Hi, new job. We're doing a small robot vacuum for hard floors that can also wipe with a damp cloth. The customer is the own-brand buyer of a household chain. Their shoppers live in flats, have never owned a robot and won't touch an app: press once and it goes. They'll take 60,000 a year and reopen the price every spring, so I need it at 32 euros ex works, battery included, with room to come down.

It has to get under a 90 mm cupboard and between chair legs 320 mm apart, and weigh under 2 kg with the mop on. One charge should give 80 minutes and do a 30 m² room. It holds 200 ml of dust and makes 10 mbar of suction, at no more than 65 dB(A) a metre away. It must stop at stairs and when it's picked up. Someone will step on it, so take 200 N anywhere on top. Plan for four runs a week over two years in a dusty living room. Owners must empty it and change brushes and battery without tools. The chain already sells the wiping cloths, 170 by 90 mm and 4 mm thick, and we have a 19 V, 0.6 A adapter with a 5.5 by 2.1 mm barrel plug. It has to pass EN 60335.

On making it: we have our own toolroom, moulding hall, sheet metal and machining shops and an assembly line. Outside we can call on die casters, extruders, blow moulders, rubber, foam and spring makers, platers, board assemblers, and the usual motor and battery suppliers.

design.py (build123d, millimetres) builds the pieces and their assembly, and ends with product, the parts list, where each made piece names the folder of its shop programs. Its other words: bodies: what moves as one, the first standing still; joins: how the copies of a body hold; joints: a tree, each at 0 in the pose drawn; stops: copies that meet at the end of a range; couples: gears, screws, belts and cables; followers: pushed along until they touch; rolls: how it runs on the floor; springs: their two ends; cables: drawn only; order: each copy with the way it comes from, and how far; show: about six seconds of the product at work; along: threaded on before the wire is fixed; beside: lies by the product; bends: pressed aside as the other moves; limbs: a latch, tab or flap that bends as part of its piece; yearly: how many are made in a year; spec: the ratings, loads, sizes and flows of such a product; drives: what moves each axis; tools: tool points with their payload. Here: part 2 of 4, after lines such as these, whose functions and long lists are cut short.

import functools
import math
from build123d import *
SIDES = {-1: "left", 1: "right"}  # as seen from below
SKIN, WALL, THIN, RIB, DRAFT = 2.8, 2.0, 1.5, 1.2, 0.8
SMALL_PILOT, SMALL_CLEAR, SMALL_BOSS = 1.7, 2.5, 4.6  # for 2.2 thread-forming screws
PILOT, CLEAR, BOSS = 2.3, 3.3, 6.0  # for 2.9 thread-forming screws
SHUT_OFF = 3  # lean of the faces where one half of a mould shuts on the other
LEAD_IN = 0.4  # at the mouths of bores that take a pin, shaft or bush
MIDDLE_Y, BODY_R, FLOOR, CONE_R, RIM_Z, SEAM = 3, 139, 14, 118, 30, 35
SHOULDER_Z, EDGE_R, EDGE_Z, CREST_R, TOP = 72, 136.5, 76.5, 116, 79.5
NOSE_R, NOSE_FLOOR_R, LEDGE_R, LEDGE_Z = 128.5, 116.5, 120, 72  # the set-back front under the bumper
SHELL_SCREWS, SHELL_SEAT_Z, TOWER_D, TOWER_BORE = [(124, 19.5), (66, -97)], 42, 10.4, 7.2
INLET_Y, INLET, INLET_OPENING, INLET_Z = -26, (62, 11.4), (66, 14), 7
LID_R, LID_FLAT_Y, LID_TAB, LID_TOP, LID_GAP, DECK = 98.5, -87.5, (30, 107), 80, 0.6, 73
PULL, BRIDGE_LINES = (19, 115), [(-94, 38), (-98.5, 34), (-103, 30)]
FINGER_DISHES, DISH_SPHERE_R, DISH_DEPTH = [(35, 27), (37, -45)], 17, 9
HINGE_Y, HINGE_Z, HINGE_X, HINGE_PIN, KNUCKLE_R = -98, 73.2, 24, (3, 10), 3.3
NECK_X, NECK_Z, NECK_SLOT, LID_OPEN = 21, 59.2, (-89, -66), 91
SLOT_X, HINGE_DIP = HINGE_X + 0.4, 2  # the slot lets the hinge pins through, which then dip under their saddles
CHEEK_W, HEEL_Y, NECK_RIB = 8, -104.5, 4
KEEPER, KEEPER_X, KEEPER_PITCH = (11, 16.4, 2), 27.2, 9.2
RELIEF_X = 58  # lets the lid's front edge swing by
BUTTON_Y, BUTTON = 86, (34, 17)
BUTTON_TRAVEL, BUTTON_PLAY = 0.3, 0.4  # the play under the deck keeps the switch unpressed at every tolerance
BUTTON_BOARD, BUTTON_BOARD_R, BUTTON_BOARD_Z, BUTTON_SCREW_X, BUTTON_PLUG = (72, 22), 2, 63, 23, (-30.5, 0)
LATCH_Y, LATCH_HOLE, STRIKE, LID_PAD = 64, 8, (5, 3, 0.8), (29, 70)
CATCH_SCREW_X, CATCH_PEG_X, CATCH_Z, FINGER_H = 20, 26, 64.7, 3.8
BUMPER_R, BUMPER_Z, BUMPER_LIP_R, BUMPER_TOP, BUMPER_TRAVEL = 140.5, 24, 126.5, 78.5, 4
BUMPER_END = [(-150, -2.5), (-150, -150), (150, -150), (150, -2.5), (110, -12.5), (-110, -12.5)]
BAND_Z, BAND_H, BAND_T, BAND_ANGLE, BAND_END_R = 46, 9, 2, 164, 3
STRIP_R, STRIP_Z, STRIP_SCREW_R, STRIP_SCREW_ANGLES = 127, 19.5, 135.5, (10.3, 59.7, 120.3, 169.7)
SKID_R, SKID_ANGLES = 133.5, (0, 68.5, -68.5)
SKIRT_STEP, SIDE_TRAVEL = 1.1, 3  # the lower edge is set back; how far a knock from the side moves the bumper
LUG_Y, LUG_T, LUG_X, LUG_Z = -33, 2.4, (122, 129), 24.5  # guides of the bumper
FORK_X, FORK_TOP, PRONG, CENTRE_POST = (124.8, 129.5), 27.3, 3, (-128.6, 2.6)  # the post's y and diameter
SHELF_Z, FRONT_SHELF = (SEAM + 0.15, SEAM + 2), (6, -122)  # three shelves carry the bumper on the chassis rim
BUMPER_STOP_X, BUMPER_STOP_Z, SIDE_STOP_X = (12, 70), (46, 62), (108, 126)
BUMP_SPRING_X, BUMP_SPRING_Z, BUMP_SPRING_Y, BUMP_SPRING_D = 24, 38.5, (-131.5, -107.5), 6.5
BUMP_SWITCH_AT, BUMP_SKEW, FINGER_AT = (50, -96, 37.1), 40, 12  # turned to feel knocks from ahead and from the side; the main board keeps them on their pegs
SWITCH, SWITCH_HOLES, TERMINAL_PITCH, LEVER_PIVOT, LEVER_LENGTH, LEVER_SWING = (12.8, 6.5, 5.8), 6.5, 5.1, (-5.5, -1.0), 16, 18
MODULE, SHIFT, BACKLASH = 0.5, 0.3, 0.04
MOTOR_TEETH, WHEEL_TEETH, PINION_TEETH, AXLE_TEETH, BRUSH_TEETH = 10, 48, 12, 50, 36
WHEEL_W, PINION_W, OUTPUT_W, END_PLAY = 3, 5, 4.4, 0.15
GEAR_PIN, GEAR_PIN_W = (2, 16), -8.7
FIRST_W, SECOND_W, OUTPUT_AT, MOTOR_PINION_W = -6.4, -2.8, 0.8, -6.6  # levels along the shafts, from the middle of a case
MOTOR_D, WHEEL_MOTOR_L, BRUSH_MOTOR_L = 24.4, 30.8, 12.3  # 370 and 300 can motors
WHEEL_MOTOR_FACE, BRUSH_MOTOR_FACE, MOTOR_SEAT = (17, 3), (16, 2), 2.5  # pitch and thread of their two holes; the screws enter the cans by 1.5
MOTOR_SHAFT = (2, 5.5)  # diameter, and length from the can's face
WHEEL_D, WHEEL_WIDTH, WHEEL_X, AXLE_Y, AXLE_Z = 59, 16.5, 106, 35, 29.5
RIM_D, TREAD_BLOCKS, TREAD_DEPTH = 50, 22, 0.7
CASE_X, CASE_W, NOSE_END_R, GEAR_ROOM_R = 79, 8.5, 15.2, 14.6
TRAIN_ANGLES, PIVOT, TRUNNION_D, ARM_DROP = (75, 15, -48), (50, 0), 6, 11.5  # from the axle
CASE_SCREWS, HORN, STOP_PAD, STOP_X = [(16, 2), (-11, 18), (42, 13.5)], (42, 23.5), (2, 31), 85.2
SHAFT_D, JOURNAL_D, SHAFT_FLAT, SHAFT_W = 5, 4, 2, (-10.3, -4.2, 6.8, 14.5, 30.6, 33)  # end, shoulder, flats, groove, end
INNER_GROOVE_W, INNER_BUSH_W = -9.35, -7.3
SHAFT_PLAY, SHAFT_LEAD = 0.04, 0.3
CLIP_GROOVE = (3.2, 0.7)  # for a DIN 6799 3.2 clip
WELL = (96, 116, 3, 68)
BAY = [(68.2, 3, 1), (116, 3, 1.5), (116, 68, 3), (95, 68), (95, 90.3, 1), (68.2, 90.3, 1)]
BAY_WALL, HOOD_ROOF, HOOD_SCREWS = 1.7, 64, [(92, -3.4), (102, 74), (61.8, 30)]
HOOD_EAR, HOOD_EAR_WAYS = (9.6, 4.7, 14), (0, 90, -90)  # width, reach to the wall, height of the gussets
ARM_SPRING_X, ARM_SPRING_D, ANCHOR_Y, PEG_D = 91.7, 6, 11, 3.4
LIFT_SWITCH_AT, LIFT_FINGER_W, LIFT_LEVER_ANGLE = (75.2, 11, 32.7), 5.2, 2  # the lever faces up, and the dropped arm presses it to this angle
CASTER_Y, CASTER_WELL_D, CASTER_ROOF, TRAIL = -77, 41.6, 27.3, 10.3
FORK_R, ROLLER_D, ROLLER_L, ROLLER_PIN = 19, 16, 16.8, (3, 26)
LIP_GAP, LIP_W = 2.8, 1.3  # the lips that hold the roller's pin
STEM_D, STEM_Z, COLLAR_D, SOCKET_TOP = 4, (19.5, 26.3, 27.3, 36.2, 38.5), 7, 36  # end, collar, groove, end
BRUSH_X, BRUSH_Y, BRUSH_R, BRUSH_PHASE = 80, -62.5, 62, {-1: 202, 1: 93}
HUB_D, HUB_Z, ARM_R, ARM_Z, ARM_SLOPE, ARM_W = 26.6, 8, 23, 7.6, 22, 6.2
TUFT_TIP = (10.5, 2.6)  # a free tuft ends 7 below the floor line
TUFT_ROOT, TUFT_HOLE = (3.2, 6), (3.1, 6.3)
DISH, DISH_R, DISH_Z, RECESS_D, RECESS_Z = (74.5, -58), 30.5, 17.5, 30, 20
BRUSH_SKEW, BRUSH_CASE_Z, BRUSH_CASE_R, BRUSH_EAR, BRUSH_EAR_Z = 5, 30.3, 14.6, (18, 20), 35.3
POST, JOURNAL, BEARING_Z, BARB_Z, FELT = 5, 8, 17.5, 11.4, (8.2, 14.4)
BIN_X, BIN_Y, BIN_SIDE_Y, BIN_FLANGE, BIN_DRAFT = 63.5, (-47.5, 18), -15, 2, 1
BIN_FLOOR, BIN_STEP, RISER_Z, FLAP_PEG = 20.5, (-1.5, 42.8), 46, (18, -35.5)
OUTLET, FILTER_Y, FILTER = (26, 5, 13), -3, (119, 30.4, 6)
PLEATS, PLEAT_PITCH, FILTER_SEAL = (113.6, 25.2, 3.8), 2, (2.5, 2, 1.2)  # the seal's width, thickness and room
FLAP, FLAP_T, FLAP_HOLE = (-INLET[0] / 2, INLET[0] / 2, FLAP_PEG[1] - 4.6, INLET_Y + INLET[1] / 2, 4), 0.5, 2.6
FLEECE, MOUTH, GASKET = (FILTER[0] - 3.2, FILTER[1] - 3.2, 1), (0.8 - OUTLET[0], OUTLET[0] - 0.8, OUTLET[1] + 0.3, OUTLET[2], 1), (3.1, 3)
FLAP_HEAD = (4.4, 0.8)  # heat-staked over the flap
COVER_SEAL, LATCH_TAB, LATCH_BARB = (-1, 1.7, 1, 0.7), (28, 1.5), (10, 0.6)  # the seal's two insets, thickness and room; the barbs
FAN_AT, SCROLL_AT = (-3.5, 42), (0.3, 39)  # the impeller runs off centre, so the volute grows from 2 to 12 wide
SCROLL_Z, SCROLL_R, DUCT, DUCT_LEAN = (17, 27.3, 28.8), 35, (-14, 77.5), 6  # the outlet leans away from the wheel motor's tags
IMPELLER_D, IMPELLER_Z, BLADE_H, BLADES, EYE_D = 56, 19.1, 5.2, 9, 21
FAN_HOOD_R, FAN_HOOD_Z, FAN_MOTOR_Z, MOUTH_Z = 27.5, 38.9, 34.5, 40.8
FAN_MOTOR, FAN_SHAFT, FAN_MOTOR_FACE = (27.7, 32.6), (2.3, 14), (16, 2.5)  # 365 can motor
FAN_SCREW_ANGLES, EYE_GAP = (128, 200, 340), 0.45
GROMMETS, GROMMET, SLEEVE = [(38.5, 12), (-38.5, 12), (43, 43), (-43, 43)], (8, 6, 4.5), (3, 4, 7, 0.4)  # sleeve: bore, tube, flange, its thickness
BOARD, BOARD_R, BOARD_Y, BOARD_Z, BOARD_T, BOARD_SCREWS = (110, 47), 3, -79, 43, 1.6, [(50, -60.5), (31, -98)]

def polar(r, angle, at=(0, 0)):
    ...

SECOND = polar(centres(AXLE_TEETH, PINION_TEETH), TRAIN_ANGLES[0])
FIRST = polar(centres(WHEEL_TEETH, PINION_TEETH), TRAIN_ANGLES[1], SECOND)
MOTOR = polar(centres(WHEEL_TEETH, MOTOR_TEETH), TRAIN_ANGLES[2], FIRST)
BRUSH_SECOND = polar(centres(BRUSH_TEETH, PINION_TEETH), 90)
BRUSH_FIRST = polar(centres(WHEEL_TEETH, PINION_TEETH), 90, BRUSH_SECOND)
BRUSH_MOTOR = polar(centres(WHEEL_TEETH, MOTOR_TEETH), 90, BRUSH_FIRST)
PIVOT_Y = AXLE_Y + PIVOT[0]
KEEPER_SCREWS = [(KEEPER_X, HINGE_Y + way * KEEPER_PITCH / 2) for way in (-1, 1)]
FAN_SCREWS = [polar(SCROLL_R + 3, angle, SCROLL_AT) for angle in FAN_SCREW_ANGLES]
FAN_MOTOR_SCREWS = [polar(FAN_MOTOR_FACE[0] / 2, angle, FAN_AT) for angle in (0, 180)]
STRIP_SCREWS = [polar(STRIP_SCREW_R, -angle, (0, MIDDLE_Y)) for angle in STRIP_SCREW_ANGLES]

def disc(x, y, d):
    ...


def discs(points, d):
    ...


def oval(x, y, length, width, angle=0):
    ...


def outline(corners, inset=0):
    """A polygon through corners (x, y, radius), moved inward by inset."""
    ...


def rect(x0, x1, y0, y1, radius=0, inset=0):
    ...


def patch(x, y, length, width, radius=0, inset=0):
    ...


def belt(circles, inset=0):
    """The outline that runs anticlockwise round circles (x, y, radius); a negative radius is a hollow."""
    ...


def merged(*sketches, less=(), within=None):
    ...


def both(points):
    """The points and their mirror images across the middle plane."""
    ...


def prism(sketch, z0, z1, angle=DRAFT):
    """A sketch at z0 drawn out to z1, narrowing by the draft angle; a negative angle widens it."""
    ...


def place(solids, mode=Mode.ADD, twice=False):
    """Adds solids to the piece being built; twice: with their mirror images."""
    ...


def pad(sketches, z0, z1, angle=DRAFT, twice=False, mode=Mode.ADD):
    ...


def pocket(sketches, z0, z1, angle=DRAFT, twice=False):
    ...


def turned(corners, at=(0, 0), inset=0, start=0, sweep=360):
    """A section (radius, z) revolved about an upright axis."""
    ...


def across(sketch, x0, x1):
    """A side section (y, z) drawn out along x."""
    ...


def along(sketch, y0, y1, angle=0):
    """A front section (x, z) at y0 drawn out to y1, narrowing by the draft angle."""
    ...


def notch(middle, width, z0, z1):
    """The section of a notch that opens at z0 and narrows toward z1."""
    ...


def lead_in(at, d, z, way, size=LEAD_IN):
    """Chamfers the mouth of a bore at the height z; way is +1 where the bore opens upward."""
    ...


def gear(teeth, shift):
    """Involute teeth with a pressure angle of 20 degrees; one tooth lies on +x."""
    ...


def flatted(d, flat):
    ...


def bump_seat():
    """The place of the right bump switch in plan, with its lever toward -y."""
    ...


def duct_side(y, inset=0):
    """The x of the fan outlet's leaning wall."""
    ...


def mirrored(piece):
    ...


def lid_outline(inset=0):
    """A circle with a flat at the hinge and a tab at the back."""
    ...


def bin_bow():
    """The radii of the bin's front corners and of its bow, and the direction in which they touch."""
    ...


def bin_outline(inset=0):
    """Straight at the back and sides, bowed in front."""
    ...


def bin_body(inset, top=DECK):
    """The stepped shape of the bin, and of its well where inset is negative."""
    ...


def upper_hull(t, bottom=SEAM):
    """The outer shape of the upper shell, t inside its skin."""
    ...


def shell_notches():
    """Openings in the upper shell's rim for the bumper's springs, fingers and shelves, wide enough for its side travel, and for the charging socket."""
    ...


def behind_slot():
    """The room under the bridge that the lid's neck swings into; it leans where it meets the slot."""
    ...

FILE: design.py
@functools.cache
def make_upper_shell():
    with BuildPart() as shell:
        add(upper_hull(0))
        add(upper_hull(SKIN, SEAM - 1), mode=Mode.SUBTRACT)
        # The bin's well hangs down into the chassis
        with BuildPart():
            add(bin_body(-0.6 - 0.9 * SKIN, DECK + 1))
            add(bin_body(-0.6, DECK + 1), mode=Mode.SUBTRACT)
            pad(patch(0, 0, 200, 200), 0, SEAM, 0, mode=Mode.INTERSECT)
        # Bosses, hinge saddles and the catch's peg under the top
        board_top, saddle_z = BUTTON_BOARD_Z + BOARD_T, HINGE_Z - HINGE_PIN[0] / 2 - 0.1
        with BuildPart():
            pad(discs(both(SHELL_SCREWS), BOSS - 0.4), SHELL_SEAT_Z + WALL, TOP, -DRAFT)
            pad(discs(both([(BUTTON_SCREW_X, BUTTON_Y)]), SMALL_BOSS), board_top, DECK, -DRAFT)
            pad(discs(both(KEEPER_SCREWS), SMALL_BOSS), saddle_z, TOP, -DRAFT)
            pad(rect(NECK_X + 0.6, HINGE_X + 2.8, HINGE_Y - 3.2, HINGE_Y + 3.2), saddle_z, TOP, -DRAFT, twice=True)
            pad([disc(CATCH_SCREW_X, LATCH_Y, SMALL_BOSS), disc(CATCH_PEG_X, LATCH_Y, 4)], CATCH_Z + WALL, DECK, -0.6)
            pad(disc(CATCH_PEG_X, LATCH_Y, 2), CATCH_Z + WALL + 1, CATCH_Z - 1, 1)
            add(upper_hull(1, SEAM - 1), mode=Mode.INTERSECT)
        pocket(discs(both(SHELL_SCREWS), PILOT), SHELL_SEAT_Z, SHELL_SEAT_Z + 11, 0)
        pocket(discs(both(SHELL_SCREWS), PILOT - 0.05), SHELL_SEAT_Z + 11, LEDGE_Z - 3, 1)
        pocket(discs(both([(BUTTON_SCREW_X, BUTTON_Y)]) + [(CATCH_SCREW_X, LATCH_Y)], SMALL_PILOT), board_top - 1, DECK - 1, 0)
        pocket(discs(both(KEEPER_SCREWS), SMALL_PILOT), saddle_z - 1, saddle_z + 5.7, 0)
        pocket(patch(KEEPER_X, HINGE_Y, *KEEPER[:2], 2, -0.4), DECK - SKIN - 1, saddle_z, 0, twice=True)
        seat = merged(disc(HINGE_Y, HINGE_Z, HINGE_PIN[0] + 0.2), patch(HINGE_Y, HINGE_Z - 2, HINGE_PIN[0] + 0.2, 4))
        add(across(seat, -HINGE_X - 0.3, HINGE_X + 0.3), mode=Mode.SUBTRACT)
        pocket(rect(-SLOT_X, SLOT_X, HINGE_Y, NECK_SLOT[0] - 2), DECK - SKIN - 1, HINGE_Z - HINGE_DIP + HINGE_PIN[0] / 2 + 0.2, 0)
        # Collars and openings of the deck
        pad([oval(0, BUTTON_Y, BUTTON[0] + 4, BUTTON[1] + 4), patch(0, LATCH_Y, LATCH_HOLE + 5, LATCH_HOLE + 5)], DECK - 1, DECK + 0.6, 0)
        pocket([oval(0, BUTTON_Y, BUTTON[0] + 0.5, BUTTON[1] + 0.5), patch(0, LATCH_Y, LATCH_HOLE, LATCH_HOLE)], DECK - SKIN - 0.1, DECK + 1, 0)
        add(prism(rect(-SLOT_X, SLOT_X, *NECK_SLOT), DECK - SKIN - 1, TOP + 1, -0.6) - behind_slot(), mode=Mode.SUBTRACT)
        pocket(rect(-SLOT_X, SLOT_X, NECK_SLOT[0] - 3, NECK_SLOT[0] + 1), DECK - SKIN - 1, TOP - SKIN, 0.6)
        add(across(outline([(LID_FLAT_Y, TOP - 2.6), (LID_FLAT_Y + 10, TOP + 1), (LID_FLAT_Y - 3.6, TOP + 1)]), -RELIEF_X, RELIEF_X), mode=Mode.SUBTRACT)
        pocket([oval(0, y, length, 1.3) for y, length in BRIDGE_LINES], TOP + 1, TOP - 0.6, 0)
        # Openings in the well for the bin's spout and the fan's mouth
        pocket(oval(0, INLET_Y, INLET[0] + 2, INLET[1] + 2), BIN_FLOOR - 4, BIN_FLOOR, 0)
        pocket(rect(-OUTLET[0], OUTLET[0], *OUTLET[1:], 1, -3.5), BIN_STEP[1] - 5, BIN_STEP[1], 0)
        place(shell_notches(), Mode.SUBTRACT)
    return shell.part


def hinge_bore():
    """A blind bore with a lead-in; the pin is pressed home from outside, with an anvil between the cheeks."""
    r, floor = HINGE_PIN[0] / 2 - 0.015, HINGE_X - HINGE_PIN[1]
    bore = turned([(0, floor), (r, floor), (r, NECK_X - 0.1 - LEAD_IN), (r + LEAD_IN + 0.2, NECK_X + 0.1), (0, NECK_X + 0.1)])
    return Pos(0, HINGE_Y, HINGE_Z) * Rot(0, 90, 0) * bore


@functools.cache
def make_lid():
    under, front = LID_TOP - SKIN, LID_FLAT_Y
    with BuildPart() as lid:
        pad(lid_outline(), under, LID_TOP, 0)
        fillet(lid.edges().group_by(Axis.Z)[-1], 0.8)
        # Skirt and ribs
        pad(merged(lid_outline(2.5), less=[lid_outline(2.5 + RIB)]), under, under - 2.6, 0)
        side, back = BIN_X + 7, 50
        bow = merged(disc(0, 45, 232), less=[disc(0, 45, 232 - 2 * RIB)], within=rect(-side, side, -90, 0))
        ribs = [patch(0, back, 200, RIB), bow] + [rib for hand in (-1, 1)
            for rib in (patch(hand * side, 0, RIB, 200), rect(hand * side, hand * 100, -RIB / 2, RIB / 2), patch(hand * 34, -80.5, RIB, 30))]
        pad(merged(*ribs, within=lid_outline(3)), under, under - 1.8, 0)
        pad(discs(both([LID_PAD]), 10.4), under, DECK + 3, 0)
        pocket(oval(0, BUTTON_Y, BUTTON[0] + 1.2, BUTTON[1] + 1.2), under - 1, LID_TOP + 1, 0)
        # Strike: a tapered tongue with a barb that the catch grips
        width, neck, barb = STRIKE
        grip, face = CATCH_Z - 0.1, LATCH_Y + neck / 2
        with BuildPart():
            add(across(outline([(face + barb + 0.2, under + 0.5), (face + barb + 0.05, grip + FINGER_H + 1.4), (face, grip + FINGER_H + 0.6), (face, grip),
                (face + barb, grip - barb), (face + barb, grip - 1.2), (face - 1, grip - 3.8), (face - neck + 0.2, grip - 3.8), (face - neck, under + 0.5)]), -width, width))
            pad(patch(0, LATCH_Y, width, 10), under + 0.5, grip - 4, mode=Mode.INTERSECT)
        # Gooseneck with five ribs and two knuckles
        band = lambda out: outline([(front + 0.1, under + 1), (front - 0.1, NECK_Z + WALL, 3), (HEEL_Y, NECK_Z + WALL), (HEEL_Y + 0.1, NECK_Z - out, 0.5 + 0.75 * out),
            (front + 1.8 + out, NECK_Z - out, 5 + out), (front + 2.1 + out, under + 1)])
        cheek = merged(disc(HINGE_Y, HINGE_Z, 2 * KNUCKLE_R - 0.3),
            outline([(HEEL_Y, NECK_Z + WALL), (HINGE_Y + KNUCKLE_R, NECK_Z + WALL), (HINGE_Y + KNUCKLE_R - 0.15, HINGE_Z), (HINGE_Y - KNUCKLE_R + 0.2, HINGE_Z + 0.6)]))
        with BuildPart():
            add(across(band(1), -NECK_X, NECK_X))
            rib_sides = [(-NECK_X, 4.6 - NECK_X), *[(x - 1.3, x + 1.3) for x in (-9.5, 0, 9.5)], (NECK_X - 4.6, NECK_X)]
            gusset = outline([(front + 4, under + 0.5), (front + 4, DECK - 4), (front + 6, DECK - 4), (front + 22, under + 0.5)])
            with BuildPart():
                place([across(section, -NECK_X, NECK_X) for section in (band(NECK_RIB), gusset)])
                pocket([rect(left[1], right[0], -120, -50) for left, right in zip(rib_sides, rib_sides[1:])], under + 1, NECK_Z - NECK_RIB - 1, -0.6)
            place(across(cheek, NECK_X - CHEEK_W, NECK_X), twice=True)
            pad(rect(-NECK_X, NECK_X, -110, -60), under + 1, NECK_Z - NECK_RIB - 1, 0.6, mode=Mode.INTERSECT)
            pocket(rect(CHEEK_W - 0.3 - NECK_X, NECK_X - CHEEK_W + 0.3, HEEL_Y - 1, HINGE_Y + KNUCKLE_R + 1), under, NECK_Z + WALL + 0.01, 0.8)
        pocket(patch(NECK_X - CHEEK_W / 2, HINGE_Y - 1, 3.2, 4.6, 1), NECK_Z - NECK_RIB - 1, HINGE_Z - 5, 2, twice=True)  # cores the cheeks
        place(hinge_bore(), Mode.SUBTRACT, twice=True)
    return lid.part


def make_hinge_keeper():
    """A steel strap that holds a hinge pin in its saddle"""
    width, length, thickness = KEEPER
    with BuildPart() as keeper:
        pad(patch(0, 0, width, length, 2), 0, thickness, 0)
        pocket([disc(0, way * KEEPER_PITCH / 2, SMALL_CLEAR) for way in (-1, 1)], -1, 3, 0)
    return keeper.part


def make_lid_catch():
    """A springy finger under the deck, which holds the strike with about 6 N"""
    face, root = STRIKE[1] / 2 + 0.1, CATCH_SCREW_X - 4.5
    with BuildPart() as catch:
        pad(rect(root, CATCH_PEG_X + 3, -4, face + 3.5, 1.5), 0, WALL, 0)
        pad(outline([(-3.5, face), (root - 1.5, face), (root, face - 1.5), (root + 1.6, face - 1.5), (root + 1.6, face + 3.1), (root, face + 3.1), (root - 1.5, face + 1.6),
            (-3.5, face + 1.6)]), 0, FINGER_H, 0.6)
        pocket([disc(CATCH_SCREW_X, 0, SMALL_CLEAR), disc(CATCH_PEG_X, 0, 2.2)], -1, 3, 0)
    return catch.part


def make_button():
    top, flange = LID_TOP + 0.2, DECK - SKIN - BUTTON_PLAY
    with BuildPart() as button:
        pad(oval(0, 0, *BUTTON), flange, top)
        fillet(button.edges().group_by(Axis.Z)[-1], 1)
        pad(oval(0, 0, BUTTON[0] + 3, BUTTON[1] + 3), flange, flange - RIB, 0)
        pocket(oval(0, 0, BUTTON[0] - 3, BUTTON[1] - 3), flange - 2, top - 1.8)
        pad([patch(0, 0, 5, RIB), patch(0, 0, RIB, 5)], BUTTON_BOARD_Z + BOARD_T + 5, top - 1, -0.6)  # bears on the switch
    return button.part


# ---------------------------------------------------------------- Bumper
def bumper_section(t):
    """The outer shape of the bumper, t inside its skin."""
    edge = EDGE_R + BUMPER_R - BODY_R
    slope = (BUMPER_TOP - EDGE_Z) / (edge - BUMPER_LIP_R)
    return turned([(-t, BUMPER_Z - 5), (BUMPER_R - 2, BUMPER_Z - 5), (BUMPER_R, RIM_Z), (BUMPER_R - 0.6, SHOULDER_Z, 6), (edge, EDGE_Z, 2.5),
        (100, BUMPER_TOP + slope * (BUMPER_LIP_R - 100)), (-t, 90)], (0, MIDDLE_Y), t, 180, 180)


def finger_tip():
    """Where the right finger's inner corner touches the free lever of its switch."""
    return (bump_seat() * Pos(-LEVER_PIVOT[0], LEVER_PIVOT[1]) * Rot(0, 0, LEVER_SWING) * Pos(-FINGER_AT, -0.3)).position


@functools.cache
def make_bumper():
    with BuildPart() as bumper:
        add(bumper_section(0))
        add(bumper_section(SKIN), mode=Mode.SUBTRACT)
        pocket(disc(0, MIDDLE_Y, 2 * (BUMPER_R - SKIN) + 0.3), BUMPER_Z - 1, RIM_Z)
        skirt = BUMPER_R - SKIRT_STEP
        add(turned([(skirt - 0.15, BUMPER_Z - 1), (skirt, RIM_Z - 1.5), (BUMPER_R + 1, RIM_Z - 0.5), (BUMPER_R + 1, BUMPER_Z - 1)], (0, MIDDLE_Y)), mode=Mode.SUBTRACT)
        pad(outline(BUMPER_END), BUMPER_Z, TOP + 5, 0.6, mode=Mode.INTERSECT)
        pocket(disc(0, MIDDLE_Y, 2 * BUMPER_LIP_R), EDGE_Z - 5, TOP + 10, 0)
        # Screw bosses, spring seats, switch fingers and the shelves that slide on the chassis rim and its lugs
        with BuildPart():
            pad([oval(*polar(STRIP_SCREW_R + 1.5, -angle, (0, MIDDLE_Y)), SMALL_BOSS + 3, SMALL_BOSS, -angle) for angle in STRIP_SCREW_ANGLES], BUMPER_Z, RIM_Z, -DRAFT)
            place(along(disc(BUMP_SPRING_X, BUMP_SPRING_Z, BUMP_SPRING_D + 1), BUMP_SPRING_Y[0], -140, -1), twice=True)
            place(along(disc(BUMP_SPRING_X, BUMP_SPRING_Z, BUMP_SPRING_D - 1.8), BUMP_SPRING_Y[0] - 1, BUMP_SPRING_Y[0] + 5, 4), twice=True)
            place(along(patch(finger_tip().X + 1, BUMP_SWITCH_AT[2] + SWITCH[2] / 2, 2, 4), finger_tip().Y, -135, -0.6), twice=True)
            place(along(rect(FORK_X[0], 140, *SHELF_Z), LUG_Y + 3, LUG_Y - 25, -0.5), twice=True)
            add(along(rect(-FRONT_SHELF[0], FRONT_SHELF[0], *SHELF_Z), FRONT_SHELF[1], -140, -0.5))
            # Two flat ribs meet the shell's flanks at the end of the side travel
            with BuildPart():
                place(along(rect(*SIDE_STOP_X, BUMPER_STOP_Z[1] - THIN, BUMPER_STOP_Z[1]), -30, -90, -0.5), twice=True)
                pocket(disc(0, MIDDLE_Y, 2 * (NOSE_R - 0.4 + SIDE_TRAVEL)), SEAM, TOP, 0)
            # Four ribs meet the shell's nose at the end of the travel, and take the knock
            with BuildPart():
                place([along(rect(x - 0.7, x + 0.7, *BUMPER_STOP_Z), 5 + MIDDLE_Y - math.sqrt(NOSE_R**2 - x**2) - BUMPER_TRAVEL, -140, -0.6)
                    for x in BUMPER_STOP_X], twice=True)
                add(turned([(0, SEAM), (NOSE_R, SEAM), (NOSE_R - 0.6, LEDGE_Z - 0.6), (0, LEDGE_Z - 0.6)], (0, MIDDLE_Y - BUMPER_TRAVEL)), mode=Mode.SUBTRACT)
            add(bumper_section(1), mode=Mode.INTERSECT)
        pocket(discs(STRIP_SCREWS, SMALL_PILOT), BUMPER_Z - 1, RIM_Z + 0.01, 0)
    return bumper.part


@functools.cache
def make_bumper_strip():
    outer, top = BUMPER_R - 2.1, BUMPER_Z
    with BuildPart() as strip:
        add(turned([(122, STRIP_Z - 0.6), (outer - 0.6, top - 2), (outer, top - 1.2), (outer, top), (outer - 2, top), (122, STRIP_Z + 1.5)], (0, MIDDLE_Y), 0, 180, 180))
        pad(outline(BUMPER_END, 0.1), FLOOR, SEAM, 0, mode=Mode.INTERSECT)
        pocket(disc(0, MIDDLE_Y, 2 * STRIP_R), FLOOR, SEAM, 0)
        skids = [Pos(0, MIDDLE_Y) * Rot(0, 0, angle) * Pos(0, -SKID_R) for angle in SKID_ANGLES]
        with BuildPart():
            place([spot * prism(patch(0, 0, 17 if k else 13.6, 6, 1.2), top, STRIP_Z - 2, 3) for k, spot in enumerate(skids)])
            add(turned([(122, STRIP_Z - 1.6), (outer - 0.6, top - 3), (outer - 0.6, top - 1), (122, STRIP_Z + 0.4)], (0, MIDDLE_Y)), mode=Mode.INTERSECT)
        pad(discs(STRIP_SCREWS, 5.6), top - 2, top, 0)
        pocket(discs(STRIP_SCREWS, 4.6), FLOOR, top - 1.4, 0)
        pocket(discs(STRIP_SCREWS, SMALL_CLEAR), FLOOR, SEAM, 0)
        # Forks round the chassis lugs hold the bumper against its springs, and a V behind the front post brings it back to the middle
        back, front = LUG_Y + LUG_T / 2, LUG_Y - LUG_T / 2 - BUMPER_TRAVEL - 0.4
        fork = outline([(front - 2.2, top - 4), (back + PRONG + 0.2, top - 4), (back + PRONG, FORK_TOP), (back - 0.04, FORK_TOP), (back - 0.08, LUG_Z - 0.3),
            (front + 0.04, LUG_Z - 0.3), (front, FORK_TOP), (front - 2, FORK_TOP)])
        post_y, post_d = CENTRE_POST
        apex, mouth = post_y + (post_d / 2 - 0.05) * math.sqrt(2), SIDE_TRAVEL + 0.4
        vee = outline([(-mouth - 1.6, apex - mouth), (-mouth, apex - mouth), (-0.45, apex - 0.45), (0.45, apex - 0.45), (mouth, apex - mouth), (mouth + 1.6, apex - mouth),
            (mouth + 1.6, apex - mouth + 1), (1.8, apex + 0.8), (-1.8, apex + 0.8), (-mouth - 1.6, apex - mouth + 1)])
        with BuildPart():
            place(across(fork, FORK_X[0] - 1, FORK_X[1] + 1), twice=True)
            pad(rect(*FORK_X, -60, 0), top - 4, SEAM, 0.6, twice=True, mode=Mode.INTERSECT)
            pad(vee, top - 4, FORK_TOP, 0.6)
            add(turned([(100, STRIP_Z - 5.6), (outer, top - 0.8), (outer, SEAM), (100, SEAM)], (0, MIDDLE_Y)), mode=Mode.INTERSECT)
    return strip.part


def band_radius():
    return BUMPER_R - 0.6 * (BAND_Z - RIM_Z) / (SHOULDER_Z - RIM_Z) + 0.03


def make_bumper_band():
    radius = band_radius()
    with BuildPart() as band:
        add(turned([(radius, -BAND_H / 2), (radius + BAND_T, -BAND_H / 2), (radius + BAND_T, BAND_H / 2), (radius, BAND_H / 2)], start=270 - BAND_ANGLE / 2, sweep=BAND_ANGLE))
        fillet([edge for edge in band.edges().filter_by(GeomType.LINE) if abs(edge.length - BAND_T) < 0.01], BAND_END_R)
    return band.part


# ---------------------------------------------------------------- Gears
def make_motor_pinion():
    with BuildPart() as pinion:
        depth = MOTOR_SHAFT[1] - CASE_W - MOTOR_PINION_W
        extrude(gear(MOTOR_TEETH, SHIFT), amount=depth + 1)
        pocket(disc(0, 0, MOTOR_SHAFT[0] - 0.02), -1, depth, 0)  # pressed on the knurled motor shaft, until that meets the bore's floor
        lead_in((0, 0), MOTOR_SHAFT[0], 0, -1, 0.3)
    return pinion.part


def make_compound_gear():
    with BuildPart() as compound:
        extrude(gear(WHEEL_TEETH, -SHIFT), amount=WHEEL_W)
        pocket(merged(disc(0, 0, 19.4), less=[disc(0, 0, 8)]), WHEEL_W, 1.6, 0)
        extrude(Pos(0, 0, WHEEL_W) * gear(PINION_TEETH, SHIFT), amount=PINION_W)
        bore = GEAR_PIN[0] + 0.14
        pocket(disc(0, 0, bore), -1, 9, 0)
        lead_in((0, 0), bore, 0, -1, 0.3)
        lead_in((0, 0), bore, WHEEL_W + PINION_W, 1, 0.3)
    return compound.part


def make_axle_gear():
    with BuildPart() as wheel:
        extrude(gear(AXLE_TEETH, -SHIFT), amount=OUTPUT_W)
        pocket(disc(0, 0, 20), OUTPUT_W, 1.8, 0)
        pad(disc(0, 0, 9), 1, SHAFT_W[2] - OUTPUT_AT)
        pocket(flatted(SHAFT_D - 0.1, SHAFT_FLAT - 0.02), -1, 8, 0)
    return wheel.part

def make_brush_gear():
    """The last gear of a side brush, with its journal and the slotted post. Its origin lies on the floor."""
    top = BRUSH_CASE_Z - OUTPUT_AT
    seat, half = top - OUTPUT_W, POST / 2
    with BuildPart() as wheel:
        extrude(Pos(0, 0, seat) * gear(BRUSH_TEETH, -SHIFT), amount=OUTPUT_W)
        pad(disc(0, 0, JOURNAL), seat, BEARING_Z - 0.5, 0.6)
        with BuildPart():
            add(along(outline([(-half, BEARING_Z), (half, BEARING_Z), (half - 0.06, BARB_Z), (half + 0.4, BARB_Z - 0.45), (half + 0.4, BARB_Z - 0.9),
                (half - 0.4, BARB_Z - 2.6), (0.4 - half, BARB_Z - 2.6), (-half - 0.4, BARB_Z - 0.9), (-half - 0.4, BARB_Z - 0.45), (0.06 - half, BARB_Z)]), -3, 3))
            pad(patch(0, 0, 8, POST), BEARING_Z, BARB_Z - 3, 0.6, mode=Mode.INTERSECT)
            pocket(patch(0, 0, 2.7, 8), BARB_Z - 3, BEARING_Z - 0.8, 1)
        pocket(disc(0, 0, 13.4), top, top - 2.4, 0)
        pocket(disc(0, 0, JOURNAL - 3.4), top, BEARING_Z + 1.5)
    return wheel.part


# ---------------------------------------------------------------- Wheel drive: x runs rearward from the axle, y up, z outward from the case's seam
def case_outline(inset=0):
    return belt([(*PIVOT, 4.6), (HORN[0], HORN[1] - 1, 4.5), (*FIRST, GEAR_ROOM_R), (*SECOND, GEAR_ROOM_R), (*CASE_SCREWS[1], 4), (0, 0, NOSE_END_R), (17.5, -6.5, -3),
        (*MOTOR, 13)], inset)


def motor_screws(motor, toward, face):
    angle = math.degrees(math.atan2(toward[1] - motor[1], toward[0] - motor[0]))
    return [polar(face[0] / 2, angle + turn, motor) for turn in (90, -90)]


WHEEL_MOTOR_SCREWS, BRUSH_MOTOR_SCREWS = motor_screws(MOTOR, FIRST, WHEEL_MOTOR_FACE), motor_screws(BRUSH_MOTOR, BRUSH_FIRST, BRUSH_MOTOR_FACE)


def case_half(way, bearing_w, trunnion_w):
    """The tray that both halves of a gear case share; way is +1 for the outer half."""
    with BuildPart() as half:
        pad(case_outline(), 0, way * CASE_W)
        pocket(case_outline(THIN), 0, way * (CASE_W - THIN))
        floor = way * (CASE_W - 1)
        pad(discs(CASE_SCREWS[::2], SMALL_BOSS) + [disc(*CASE_SCREWS[1], BOSS - 0.2)], floor, 0, 1.2)
        pad(disc(0, 0, 10.4), floor, bearing_w)
        # Trunnion on which the case swings
        pad(disc(*PIVOT, 8.6), floor, way * trunnion_w, 1.5)
        pad(disc(*PIVOT, TRUNNION_D), way * trunnion_w, way * (trunnion_w + 3), 0)
        pocket(disc(*PIVOT, 3), way * (trunnion_w + 4), way * (CASE_W - 0.5), 1.2)
    return half.part


@functools.cache
def make_inner_case_right():
    with BuildPart() as case:
        add(case_half(-1, SHAFT_W[1] - 0.1, CASE_X - BAY[0][0] - 0.3))
        for at, level in ((FIRST, FIRST_W), (SECOND, SECOND_W)):
            pad(disc(*at, 4.3), GEAR_PIN_W - 1, level - END_PLAY, 1.2)
            pocket(disc(*at, GEAR_PIN[0] - 0.02), 0, GEAR_PIN_W, 0)
        pocket(disc(0, 0, 6.94), 0, INNER_BUSH_W, 0)
        lead_in((0, 0), 6.94, SHAFT_W[1] - 0.1, 1)
        pad(discs(WHEEL_MOTOR_SCREWS, 7.6), 1 - CASE_W, MOTOR_SEAT - CASE_W, 0)
        pocket([disc(*MOTOR, 6.6), disc(0, 0, JOURNAL_D + 0.5)] + discs(WHEEL_MOTOR_SCREWS, WHEEL_MOTOR_FACE[1] + 0.3), 0, -CASE_W - 1, 0)
        pocket(discs(CASE_SCREWS, SMALL_PILOT + 0.1), 0, -6, 1)
    return case.part


@functools.cache
def make_outer_case_right():
    with BuildPart() as case:
        add(case_half(1, SHAFT_W[2] + 0.2, BAY[4][0] - CASE_X - 0.3))
        pad(disc(0, 0, 11.1), CASE_W - 1, SHAFT_W[3] - 0.3, 1)
        for at, level in ((FIRST, FIRST_W), (SECOND, SECOND_W)):
            pad(disc(*at, 4.3), CASE_W - 1, level + WHEEL_W + PINION_W + END_PLAY, 1.2)
            pocket(disc(*at, GEAR_PIN[0] + 0.05), 0, GEAR_PIN_W + GEAR_PIN[1] + 0.2, 0)
            lead_in(at, GEAR_PIN[0] + 0.05, level + WHEEL_W + PINION_W + END_PLAY, -1, 0.5)
        pocket(disc(0, 0, 7.94), 0, SHAFT_W[2] + 6.2, 0)
        pocket(disc(0, 0, 8.3), SHAFT_W[2], SHAFT_W[2] + 3.3, 2)  # leads the bush in
        pocket(disc(0, 0, SHAFT_D + 0.8), 0, SHAFT_W[3], 0)
        pocket(discs(CASE_SCREWS, SMALL_CLEAR + 0.2), -1, CASE_W + 1, 1.2)
        pad(disc(*HORN, PEG_D), CASE_W - 1, BAY[4][0] - CASE_X - 0.8, 1.2)  # takes the spring's hook
        # A pad for the upper stop, and a finger that comes down on the lift switch in the last quarter of the drop
        pad(rect(STOP_PAD[0] - 1.5, STOP_PAD[0] + 1.5, STOP_PAD[1] - 2.3, STOP_PAD[1]), 0, CASE_W, 0.6)
        x, y, z = LIFT_SWITCH_AT
        under = z - LEVER_PIVOT[1] + 0.3 + (CASE_X + LIFT_FINGER_W - x - LEVER_PIVOT[0]) * math.tan(math.radians(LIFT_LEVER_ANGLE)) - AXLE_Z
        pad(Pos(*PIVOT) * Rot(0, 0, -ARM_DROP) * rect(y - 1.6 - PIVOT_Y, y + 8 - PIVOT_Y, under, under + 3.2), 0, LIFT_FINGER_W, 0.6)
    return case.part


def make_inner_case_left():
    return mirrored(make_inner_case_right())


def make_outer_case_left():
    return mirrored(make_outer_case_right())


def make_wheel_shaft():
    """A clip at each end keeps it in the case and the wheel on it"""
    end, shoulder, gear_flat, wheel_flat, groove, tip = SHAFT_W
    journal, body, root, lead = (JOURNAL_D - SHAFT_PLAY) / 2, (SHAFT_D - SHAFT_PLAY) / 2, CLIP_GROOVE[0] / 2, SHAFT_LEAD
    grooved = lambda r, w: [(r, w), (root, w), (root, w + CLIP_GROOVE[1]), (r, w + CLIP_GROOVE[1])]
    with BuildPart() as shaft:
        add(turned([(0, end), (journal - lead, end), (journal, end + lead), *grooved(journal, INNER_GROOVE_W), (journal, shoulder), (body, shoulder), *grooved(body, groove),
            (body, tip - lead), (body - lead, tip), (0, tip)]))
        pocket(rect(SHAFT_FLAT, 4, -4, 4), shoulder, gear_flat, 0, twice=True)
        pocket(rect(SHAFT_FLAT, 4, -4, 4), wheel_flat, tip, 0, twice=True)
    return shaft.part


def rim_keys(inset=0):
    return [Rot(0, 0, angle) * patch(RIM_D / 2, 0, 2, 2, 0, inset) for angle in range(0, 360, 60)]


def make_wheel_hub():
    """Its origin is the middle of the wheel."""
    half, offset = WHEEL_WIDTH / 2, WHEEL_X - CASE_X
    boss_in, boss_out, r = SHAFT_W[3] - offset, SHAFT_W[4] - offset - 0.1, RIM_D / 2
    with BuildPart() as hub:
        add(turned([(0, boss_in), (4.4, boss_in), (4.7, boss_out - WALL), (10, boss_out - WALL), (13, half - 3.5), (r - 1.9, half - 3.5), (r - 1.7, -half), (r + 1.5, -half),
            (r + 1.5, RIB - half), (r + 0.1, RIB - half), (r - 0.1, half - THIN), (12.3, half - THIN), (9.3, boss_out), (0, boss_out)]))
        pad(rim_keys(), RIB - half, half - 3, 0.6)
        pad([Rot(0, 0, angle) * rect(4, r - 1, -0.65, 0.65) for angle in range(30, 390, 60)], boss_out - 1, -half + 4, 0.6)
        rib_top = along(outline([(9.5, boss_out - 1), (r - 1, boss_out - 1), (r - 1, half - 3), (12, half - 3)]), -0.65, 0.65)
        place([Rot(0, 0, angle) * rib_top for angle in range(30, 390, 60)])
        pocket(flatted(SHAFT_D + 0.06, SHAFT_FLAT + 0.05), boss_in - 1, half, 0)
        pocket(flatted(SHAFT_D + 0.34, SHAFT_FLAT + 0.19), boss_in, boss_out - 8.8, 0.9)  # leads the shaft in
    return hub.part


def make_tyre():
    """Moulded over the hub's rim and its keys."""
    half, r, tread = WHEEL_WIDTH / 2, RIM_D / 2, WHEEL_D / 2
    with BuildPart() as tyre:
        add(turned([(r + 0.1, RIB - half), (r + 1.5, RIB - half), (r + 1.5, -half), (tread, -half, 0.8), (tread, half, 1.8), (r - 4, half), (r - 4, half - THIN),
            (r - 0.1, half - THIN)]))
        pocket(rim_keys(), RIB - half, half - 3, 0.6)
        # Two rows of blocks, half a pitch apart
        pitch = 360 / TREAD_BLOCKS
        for way, start in ((1, 0), (-1, pitch / 2)):
            gap = merged(outline([(0, 0), polar(tread + 2, -pitch / 4), polar(tread + 2, pitch / 4)]), less=[disc(0, 0, WHEEL_D - 2 * TREAD_DEPTH)])
            pocket([Rot(0, 0, start + k * pitch) * gap for k in range(TREAD_BLOCKS)], 0, way * (half + 1), 0)
    return tyre.part


def hood_arch():
    """The opening through which the wheel motor stands."""
    y, z = AXLE_Y + MOTOR[0] - 0.5, AXLE_Z + MOTOR[1]
    return merged(disc(y, z, MOTOR_D + 3), notch(y, MOTOR_D + 3, AXLE_Z - 1, z))


def hood_ear():
    """A screw's ear between two gussets; the hood's wall lies toward +y."""
    width, reach, height = HOOD_EAR
    with BuildPart() as ear:
        add(across(outline([(-3.6, 0), (reach + 1.4, 0), (reach + 1.4, height), (reach - 0.5, height), (-3.5, SKIN + 0.5)]), -width, width))
        pad(patch(0, 0, width, 30), 0, height + 1, 0.6, mode=Mode.INTERSECT)
        pocket(patch(0, 0, width - 2 * THIN, 30), SKIN, height + 1, -0.6)
    return ear.part


@functools.cache
def make_wheel_hood_right():
    """Closes the wheel bay, holds the trunnions down and stops the arm"""
    x, y, z = LIFT_SWITCH_AT
    inner_x, roof, stop_y = BAY[0][0], HOOD_ROOF + BAY_WALL, AXLE_Y + STOP_PAD[0]
    with BuildPart() as hood:
        pad(outline(BAY, -BAY_WALL), AXLE_Z, roof, 0.6)
        place([Pos(*at, AXLE_Z) * Rot(0, 0, way) * hood_ear() for at, way in zip(HOOD_SCREWS, HOOD_EAR_WAYS)])
        pocket(outline(BAY), AXLE_Z, HOOD_ROOF, 0.6)
        pocket(discs(HOOD_SCREWS, CLEAR), AXLE_Z - 1, AXLE_Z + 4, 0)
        place([across(hood_arch(), inner_x - 3, inner_x + 1), across(disc(PIVOT_Y, AXLE_Z, TRUNNION_D + 0.3), inner_x - 3, BAY[4][0] + 4)], Mode.SUBTRACT)
        # The arm's stop stands under a guide of the harnesses, which reaches the deck: a load on top goes straight down to the wheel
        pad(patch(STOP_X, stop_y, 5, WALL), HOOD_ROOF + 1, AXLE_Z + STOP_PAD[1])
        pad([patch(guide_x, guide_y, 1.7, 6) for guide_x in (inner_x, STOP_X) for guide_y in (stop_y - 12, stop_y)], roof - 0.5, DECK - SKIN - 0.2, 0.6)
        # A rib keeps the lift switch down in its cradle
        pad(rect(x - 1.9, x - 0.1, WELL[2] - 0.6, y - SWITCH[2] / 2 + 1.05), HOOD_ROOF + 1, z + 0.15, 0.5)
    return hood.part


def make_wheel_hood_left():
    return mirrored(make_wheel_hood_right())


# ---------------------------------------------------------------- Caster: the origin lies on the floor under the swivel
def fork_dome(t):
    return turned([(-t, 7), (5, 7.3), (FORK_R, FLOOR + 0.5), (FORK_R + 0.1, FLOOR + 4.5 + 2 * t), (-t, FLOOR + 4.5 + 2 * t)], inset=t)


@functools.cache
def make_caster_fork():
    half, axle, roof = ROLLER_L / 2 + 0.5, ROLLER_D / 2, ROLLER_D + 1
    pin_d, pin_l = ROLLER_PIN
    arch = lambda inset: outline([(-half, FORK_R + 3), (-half, -1, 2), (0, -2.8, 16), (half, -1, 2), (half, FORK_R + 3)], inset)
    with BuildPart() as fork:
        add(fork_dome(0))
        with BuildPart():
            pad(belt([(10.5, TRAIL, 4.6), (-10.5, TRAIL, 4.6)]), FLOOR + 1, axle - 2.9, 3)
            pad(disc(0, 0, 2 * FORK_R - 0.4), FLOOR + 2, 0, 0.6, mode=Mode.INTERSECT)
        with BuildPart(mode=Mode.SUBTRACT):
            add(fork_dome(1.6))
            pocket(arch(-1.8), 0, roof + 1.5)
        pad(disc(0, 0, STEM_D + 4), roof + 1, STEM_Z[1])
        pocket(arch(-0.2), 4, roof, 0.9)
        pocket(disc(0, 0, STEM_D - 0.08), STEM_Z[1] + 1, STEM_Z[0] - 0.5, 0)
        # Seats into which the roller's pin snaps: short lips beside the roller, where the jaws give, and open slots behind them
        seat = lambda throat: merged(disc(TRAIL, axle, pin_d + 0.06), outline([(TRAIL - throat / 2, axle), (TRAIL - throat / 2, axle - 1), (TRAIL - 2.3, axle - 3.5),
            (TRAIL + 2.3, axle - 3.5), (TRAIL + throat / 2, axle - 1), (TRAIL + throat / 2, axle)]))
        add(across(seat(LIP_GAP), -half - LIP_W, half + LIP_W), mode=Mode.SUBTRACT)
        add([across(seat(pin_d + 0.06), *sorted((side * (half + LIP_W), side * (pin_l / 2 + 0.2)))) for side in SIDES], mode=Mode.SUBTRACT)
    return fork.part


def make_caster_roller():
    half, r, bore = ROLLER_L / 2, ROLLER_D / 2, ROLLER_PIN[0] / 2 + 0.1
    with BuildPart() as roller:
        with BuildSketch(Plane.XZ):
            with BuildLine():
                ThreePointArc((r - 1.3, -half), (r, 0), (r - 1.3, half))
                Polyline((r - 1.3, half), (bore, half), (bore, -half), (r - 1.3, -half))
            make_face()
        revolve(axis=Axis.Z)
        place([turned([(3.3, way * (half + 1)), (3.5, way), (5.1, way), (5.3, way * (half + 1))]) for way in (-1, 1)], Mode.SUBTRACT)
    return roller.part


def stem_section(grooved=True):
    end, seat, collar, groove, tip = STEM_Z
    r, root = STEM_D / 2, CLIP_GROOVE[0] / 2
    cut = [(r, groove), (root, groove), (root, groove + CLIP_GROOVE[1]), (r, groove + CLIP_GROOVE[1])] if grooved else []
    return [(0, end), (r - 0.3, end), (r, end + 0.3), (r, seat), (COLLAR_D / 2, seat), (COLLAR_D / 2, collar), (r, collar), *cut, (r, tip - 0.3), (r - 0.3, tip), (0, tip)]


def make_caster_stem():
    with BuildPart() as stem:
        add(turned(stem_section()))
    return stem.part


# ---------------------------------------------------------------- Side brush: the origin lies on the floor under its axis, the gear train runs along +y
ARM_ANGLES = (0, 120, 240)
ARM_PLACES = [Rot(0, 0, angle) * Pos(ARM_R, 0, ARM_Z) * Rot(0, ARM_SLOPE, 0) for angle in ARM_ANGLES]
HUB_TOP = BEARING_Z - 1


def hub_dome(t):
    return turned([(-t, HUB_Z), (6, HUB_Z, 5), (HUB_D / 2, FLOOR - 0.5, 5), (HUB_D / 2 + 0.1, HUB_TOP + 2 * t), (-t, HUB_TOP + 2 * t)], inset=t)


def arm_point(x, z):
    """Radius and height of a point beside a tuft's root."""
    at = (ARM_PLACES[0] * Pos(x, 0, z)).position
    return at.X, at.Z


def brush_arms(side_view):
    arm = along(outline(side_view), -ARM_W, ARM_W) & prism(rect(0, ARM_R + 2, -ARM_W / 2, ARM_W / 2), HUB_TOP + 1, 0, 1.5)
    return [Rot(0, 0, angle) * arm for angle in ARM_ANGLES]


def make_brush_hub(drilled=True):
    with BuildPart() as hub:
        add(hub_dome(0))
        place(brush_arms([(9.5, HUB_TOP), arm_point(-13.5, 0), arm_point(-7.5, -2.4), arm_point(0, -2.4), arm_point(0, 2.4), arm_point(-7.5, 2.4),
            (HUB_D / 2 + 0.5, HUB_TOP)]))
        with BuildPart(mode=Mode.SUBTRACT):
            add(hub_dome(1.6))
            pocket(disc(0, 0, 11.6), HUB_Z, HUB_TOP + 4)
        pocket(disc(0, 0, 8.8), HUB_Z - 1, BARB_Z + 0.1, 0.8)
        pocket(patch(0, 0, POST + 0.1, POST + 0.1), BARB_Z, HUB_TOP + 1, -0.6)
        if drilled:
            place([spot * Rot(0, 90, 0) * prism(disc(0, 0, TUFT_HOLE[0]), 1, -TUFT_HOLE[1], 0) for spot in ARM_PLACES], Mode.SUBTRACT)
    return hub.part


def make_tuft():
    """A bundle of nylon bristles that leaves its hole along +x; the floor bends it up by 9, as a cantilever, until its tip lies nearly flat."""
    (fan, tip_h), slope = TUFT_TIP, math.radians(ARM_SLOPE)
    out, down = BRUSH_R - ARM_R, ARM_Z - tip_h / 2
    length, bend = out * math.cos(slope) + down * math.sin(slope), out * math.sin(slope) - down * math.cos(slope)
    root_w, root_h = TUFT_ROOT[0] + 1.4, TUFT_ROOT[0] + 0.4
    with BuildPart() as tuft:
        for share in (0, 0.25, 0.5, 0.75, 1):
            with BuildSketch(Plane.YZ.offset(0.2 + share * (length - 0.2))):
                with Locations((0, bend * share**2 * (3 - share) / 2)):
                    RectangleRounded(root_w + share * (fan - root_w), root_h + share * (tip_h - root_h), 0.8)
        loft()
        add(Rot(0, 90, 0) * prism(disc(0, 0, TUFT_ROOT[0]), -TUFT_ROOT[1], 1, 0))
        gaps = [(k * fan / 5 - fan / 2, 17 + 6 * (k % 2)) for k in range(1, 5)]
        pocket([outline([(start, root + 0.04), (start, root - 0.04), (length + 1, y - 0.15), (length + 1, y + 0.15)]) for y, start in gaps
            for root in [y * (0.36 + 0.62 * start / length)]], -3, bend + 3, 0)
    return tuft.part


def brush_case_outline(inset=0):
    return belt([(0, 0, 11.6), (*BRUSH_SECOND, BRUSH_CASE_R), (*BRUSH_FIRST, BRUSH_CASE_R), (*BRUSH_MOTOR, 13), (*BRUSH_FIRST, BRUSH_CASE_R),
        (*BRUSH_SECOND, BRUSH_CASE_R)], inset)


def brush_case_flange():
    return merged(brush_case_outline(), oval(0, BRUSH_EAR[1], 2 * BRUSH_EAR[0] + 7, 7))


def make_brush_case():
    level = lambda w: BRUSH_CASE_Z - w
    floor, rim = level(OUTPUT_AT + OUTPUT_W), level(THIN - CASE_W)
    with BuildPart() as case:
        pad(brush_case_outline(), rim, floor - THIN - END_PLAY)
        pad(brush_case_flange(), rim, BRUSH_EAR_Z, 0)
        pocket(brush_case_outline(1.4), rim, floor - END_PLAY - 0.2)
        pad(disc(0, 0, JOURNAL + 4.1), floor, BEARING_Z, 0.6)
        pocket(disc(0, 0, JOURNAL + 0.22), floor + 1, BEARING_Z - 1, 0.6)
        for at, w in ((BRUSH_FIRST, FIRST_W), (BRUSH_SECOND, SECOND_W)):
            pad(disc(*at, 4.3), RECESS_Z + WALL + 0.1, level(w + WHEEL_W + PINION_W + END_PLAY), 0.6)
            pocket(disc(*at, GEAR_PIN[0] - 0.02), rim, level(GEAR_PIN_W + GEAR_PIN[1]), 0)
        pocket(discs(both([BRUSH_EAR]), CLEAR), rim + 1, BRUSH_EAR_Z - 1, 0)
    return case.part


def make_brush_case_lid():
    level = lambda w: BRUSH_CASE_Z - w
    rim, top = level(THIN - CASE_W), level(-CASE_W)
    with BuildPart() as lid:
        pad(brush_case_flange(), rim, top, 0)
        for at, w in ((BRUSH_FIRST, FIRST_W), (BRUSH_SECOND, SECOND_W)):
            pad(disc(*at, 4.3), level(GEAR_PIN_W - 1.2), level(w - END_PLAY), 0.6)
        # One pin locates the lid; the other clocks it in a slot
        seat = GEAR_PIN[0] + 0.05
        pocket([disc(*BRUSH_FIRST, seat), oval(*BRUSH_SECOND, seat + 0.3, seat, 90)], BRUSH_CASE_Z, level(GEAR_PIN_W - 0.2), 0)
        for at, w in ((BRUSH_FIRST, FIRST_W), (BRUSH_SECOND, SECOND_W)):
            lead_in(at, seat, level(w - END_PLAY), -1, 0.5)
        pocket([disc(*BRUSH_MOTOR, 6.6)] + discs(BRUSH_MOTOR_SCREWS, BRUSH_MOTOR_FACE[1] + 0.3) + discs(both([BRUSH_EAR]), CLEAR), rim - 1, top + 1, 0)
    return lid.part


def make_felt_washer():
    with BuildPart() as washer:
        pad(merged(disc(0, 0, FELT[1]), less=[disc(0, 0, FELT[0])]), 0, BEARING_Z - HUB_TOP, 0)
    return washer.part


# ---------------------------------------------------------------- Fan
def scroll_outline(inset=0):
    """An eccentric volute with its outlet to the rear."""
    end, left = DUCT[1] + (3 if inset >= 0 else 0), DUCT[0] + inset
    outlet = outline([(left, SCROLL_AT[1]), polar(SCROLL_R - inset, DUCT_LEAN, SCROLL_AT), (duct_side(end, inset), end), (left, end)])
    return merged(disc(*SCROLL_AT, 2 * (SCROLL_R - inset)), outlet)


def fan_ear(at, length, width):
    """A lug that reaches from a screw toward the fan's axis."""
    angle = math.degrees(math.atan2(FAN_AT[1] - at[1], FAN_AT[0] - at[0]))
    return oval(*polar((length - width) / 2, angle, at), length, width, angle)


def before_outlet():
    """The room up to the outlet's end, which leans as its seat in the chassis does."""
    low, high, _ = SCROLL_Z
    lean = math.tan(math.radians(SHUT_OFF))
    return across(outline([(-20, low - 1), (DUCT[1] - (high - low + 1) * lean, low - 1), (DUCT[1] + lean, high + 1), (-20, high + 1)]), -60, 60)


def make_scroll():
    low, high, _ = SCROLL_Z
    with BuildPart() as scroll:
        pad(scroll_outline(-1.6), high, low)
        pad(discs(FAN_SCREWS, SMALL_BOSS + 0.4), high, low)
        pocket(scroll_outline(), high, low + 1.4)
        pocket(discs(FAN_SCREWS, SMALL_PILOT), high + 1, high - 6.7, 0)
        add(before_outlet(), mode=Mode.INTERSECT)
    return scroll.part


def make_scroll_cover():
    """Closes the scroll above and the hood below."""
    _, low, high = SCROLL_Z
    with BuildPart() as cover:
        pad(merged(scroll_outline(-1.6), fan_hood_outline(-0.2), *discs(FAN_SCREWS, 6.4), *[fan_ear(at, 20, 10) for at in GROMMETS]), low, high, 0)
        pocket([disc(*FAN_AT, EYE_D + 2.2 + 2 * EYE_GAP)] + discs(FAN_SCREWS, SMALL_CLEAR) + discs(GROMMETS, GROMMET[1]), low - 1, high + 1, 0)
    return cover.part


def fan_hood_outline(inset=0):
    return belt([(3.5 - FAN_HOOD_R, OUTLET[1] + 2, 3.5), (FAN_HOOD_R - 3.5, OUTLET[1] + 2, 3.5), (*FAN_AT, FAN_HOOD_R)], inset)


def make_fan_hood():
    """Leads the air from the bin to the impeller's eye, and carries the motor in a well."""
    base = SCROLL_Z[2]
    with BuildPart() as hood:
        pad(fan_hood_outline(), base, FAN_HOOD_Z)
        pad([fan_ear(at, 20, 6.4) for at in FAN_SCREWS], base, base + WALL, 0)
        pad(rect(*MOUTH, -GASKET[0] / 2), FAN_HOOD_Z - 1, MOUTH_Z, 0)
        with BuildPart(mode=Mode.SUBTRACT):
            pad(fan_hood_outline(THIN), base, FAN_HOOD_Z - THIN)
            pocket(disc(*FAN_AT, FAN_MOTOR[0] + 3.8), FAN_HOOD_Z, FAN_MOTOR_Z - THIN)
        pocket(disc(*FAN_AT, FAN_MOTOR[0] + 0.7), FAN_HOOD_Z, FAN_MOTOR_Z)
        pocket(rect(*MOUTH), FAN_HOOD_Z - 3, MOUTH_Z + 1, 0)
        pocket([disc(*FAN_AT, 10.2)] + discs(FAN_MOTOR_SCREWS, 2.7) + discs(FAN_SCREWS, SMALL_CLEAR), base - 1, FAN_MOTOR_Z + 1, 0)
    return hood.part


def make_impeller():
    r, back = IMPELLER_D / 2, 1.2
    with BuildSketch() as blade:
        with BuildLine():
            path = ThreePointArc(polar(EYE_D / 2 + 1, 0), polar(19, -38), polar(r - 1, -68))
        SlotArc(path, 1.2)
    with BuildPart() as impeller:
        add(turned([(0, 0), (r, 0), (r, back), (5, back), (3.1, back + 2), (2.9, 9), (0, 9)]))
        pad([Rot(0, 0, 360 * k / BLADES) * blade.sketch for k in range(BLADES)], back, back + BLADE_H, 1)
        pocket(disc(0, 0, FAN_SHAFT[0] - 0.02), 11, FAN_MOTOR_Z - FAN_SHAFT[1] - IMPELLER_Z, 0)  # pressed on until the shaft meets the bore's floor
        lead_in((0, 0), FAN_SHAFT[0], 9, 1)
    return impeller.part


def make_impeller_shroud():
    """Its outer lip centres it on the tips of the blades."""
    eye, r = EYE_D / 2, IMPELLER_D / 2
    with BuildPart() as shroud:
        add(turned([(eye, 0), (r - 0.3, 0), (r - 0.3, -0.7), (r + 0.6, -0.7), (r + 0.6, 1.1), (eye + 1.1, 1.1), (eye + 1.1, 2.9), (eye, 2.9)]))
    return shroud.part


def make_fan_gasket():
    with BuildPart() as gasket:
        pad(merged(rect(*MOUTH, -GASKET[0]), less=[rect(*MOUTH)]), 0, GASKET[1], 0)
    return gasket.part


# ---------------------------------------------------------------- Bin
BIN_RIM = DECK + RIB
COVER_Z = BIN_RIM + COVER_SEAL[3]


def filter_seat(z):
    """A bar in the plane of the rear guides, which leans with their draft."""
    back = FILTER_Y + FILTER[2] + FILTER_SEAL[2] + (z - BIN_STEP[1] - THIN) * math.tan(math.radians(0.6))
    return rect(-FILTER[0] / 2 - 1.5, FILTER[0] / 2 + 1.5, back, back + RIB)


@functools.cache
def make_bin(staked=True):
    with BuildPart() as body:
        add(bin_body(0))
        pad(bin_outline(-BIN_FLANGE), DECK, BIN_RIM, 0)
        add(bin_body(THIN, BIN_RIM + 1), mode=Mode.SUBTRACT)
        # The spout reaches through the chassis and rises inside as a riser
        pad(oval(0, INLET_Y, INLET[0] + 0.3, INLET[1] + 0.3), BIN_FLOOR + 0.5, INLET_Z, 0.6)
        pad(oval(0, INLET_Y, INLET[0] + 0.1, INLET[1] + 0.1), BIN_FLOOR + 0.5, RISER_Z, 0.6)
        pocket(oval(0, INLET_Y, INLET[0] - 2.8, INLET[1] - 2.8), INLET_Z - 0.1, RISER_Z + 1, 0.6)
        # Posts of the flap, guides of the filter, outlet to the fan
        pad(oval(FLAP_PEG[0], FLAP_PEG[1] + 1.3, 7, 4.2, 90), BIN_FLOOR + 0.5, RISER_Z, 0.6, twice=True)
        head_d, head_h, flap_top = *FLAP_HEAD, RISER_Z + FLAP_T
        pad(disc(*FLAP_PEG, FLAP_HOLE), RISER_Z, flap_top, 0, twice=True)
        pad(disc(*FLAP_PEG, head_d if staked else FLAP_HOLE), flap_top, flap_top + head_h * (1 if staked else (head_d / FLAP_HOLE) ** 2), 0, twice=True)
        step = BIN_STEP[1] + THIN
        with BuildPart():
            guide, seat = FILTER[0] / 2 - 2.5, FILTER_Y + FILTER[2] + FILTER_SEAL[2]
            pad(rect(guide, BIN_X, FILTER_Y - 2.1, FILTER_Y + 0.15), BIN_FLOOR + 1, DECK - 2.5, 0.5, twice=True)
            pad(rect(guide, BIN_X, seat, seat + 1.6), step - 0.5, DECK - 2.5, 0.6, twice=True)
            pad(rect(FILTER[0] / 2 + 0.1, BIN_X + 2, FILTER_Y - 1, seat + 1), step - 0.5, DECK - 2.5, 0.6, twice=True)
            add(bin_body(0.7), mode=Mode.INTERSECT)
        pad(filter_seat(step), step - 0.5, step + 2.5, 0)  # the filter's seal lies against this sill, the guides and the cover's rib
        pocket(rect(1 - OUTLET[0], OUTLET[0] - 1, OUTLET[1] + 0.5, OUTLET[2] - 0.2, 1), BIN_STEP[1] - 1, step + 1, 0)
    return body.part


def latch_places():
    """On the edge of the bin's flange, one over each finger dish; +y points outward."""
    (rear_x, _), (front_x, front_y) = FINGER_DISHES
    bow = bin_bow()[1]
    turn = math.degrees(math.atan2(front_x, BIN_Y[0] + bow - front_y))
    return [spot for side in SIDES for spot in (Pos(side * rear_x, BIN_Y[1] + BIN_FLANGE), Pos(0, BIN_Y[0] + bow) * Rot(0, 0, 180 + side * turn) * Pos(0, bow + BIN_FLANGE))]


def latch_window():
    """The slit over a barb, which frees its strap to bend."""
    catch, top = DECK - 0.1, COVER_Z + THIN + 1
    slit = outline([(-LATCH_BARB[1] - 0.2, catch), (0.2, catch), (0.25, top), (-LATCH_BARB[1] - 0.45, top)])
    return across(slit, -15, 15) & prism(patch(0, 0, LATCH_TAB[0] - 8, 6), catch, top, -3)
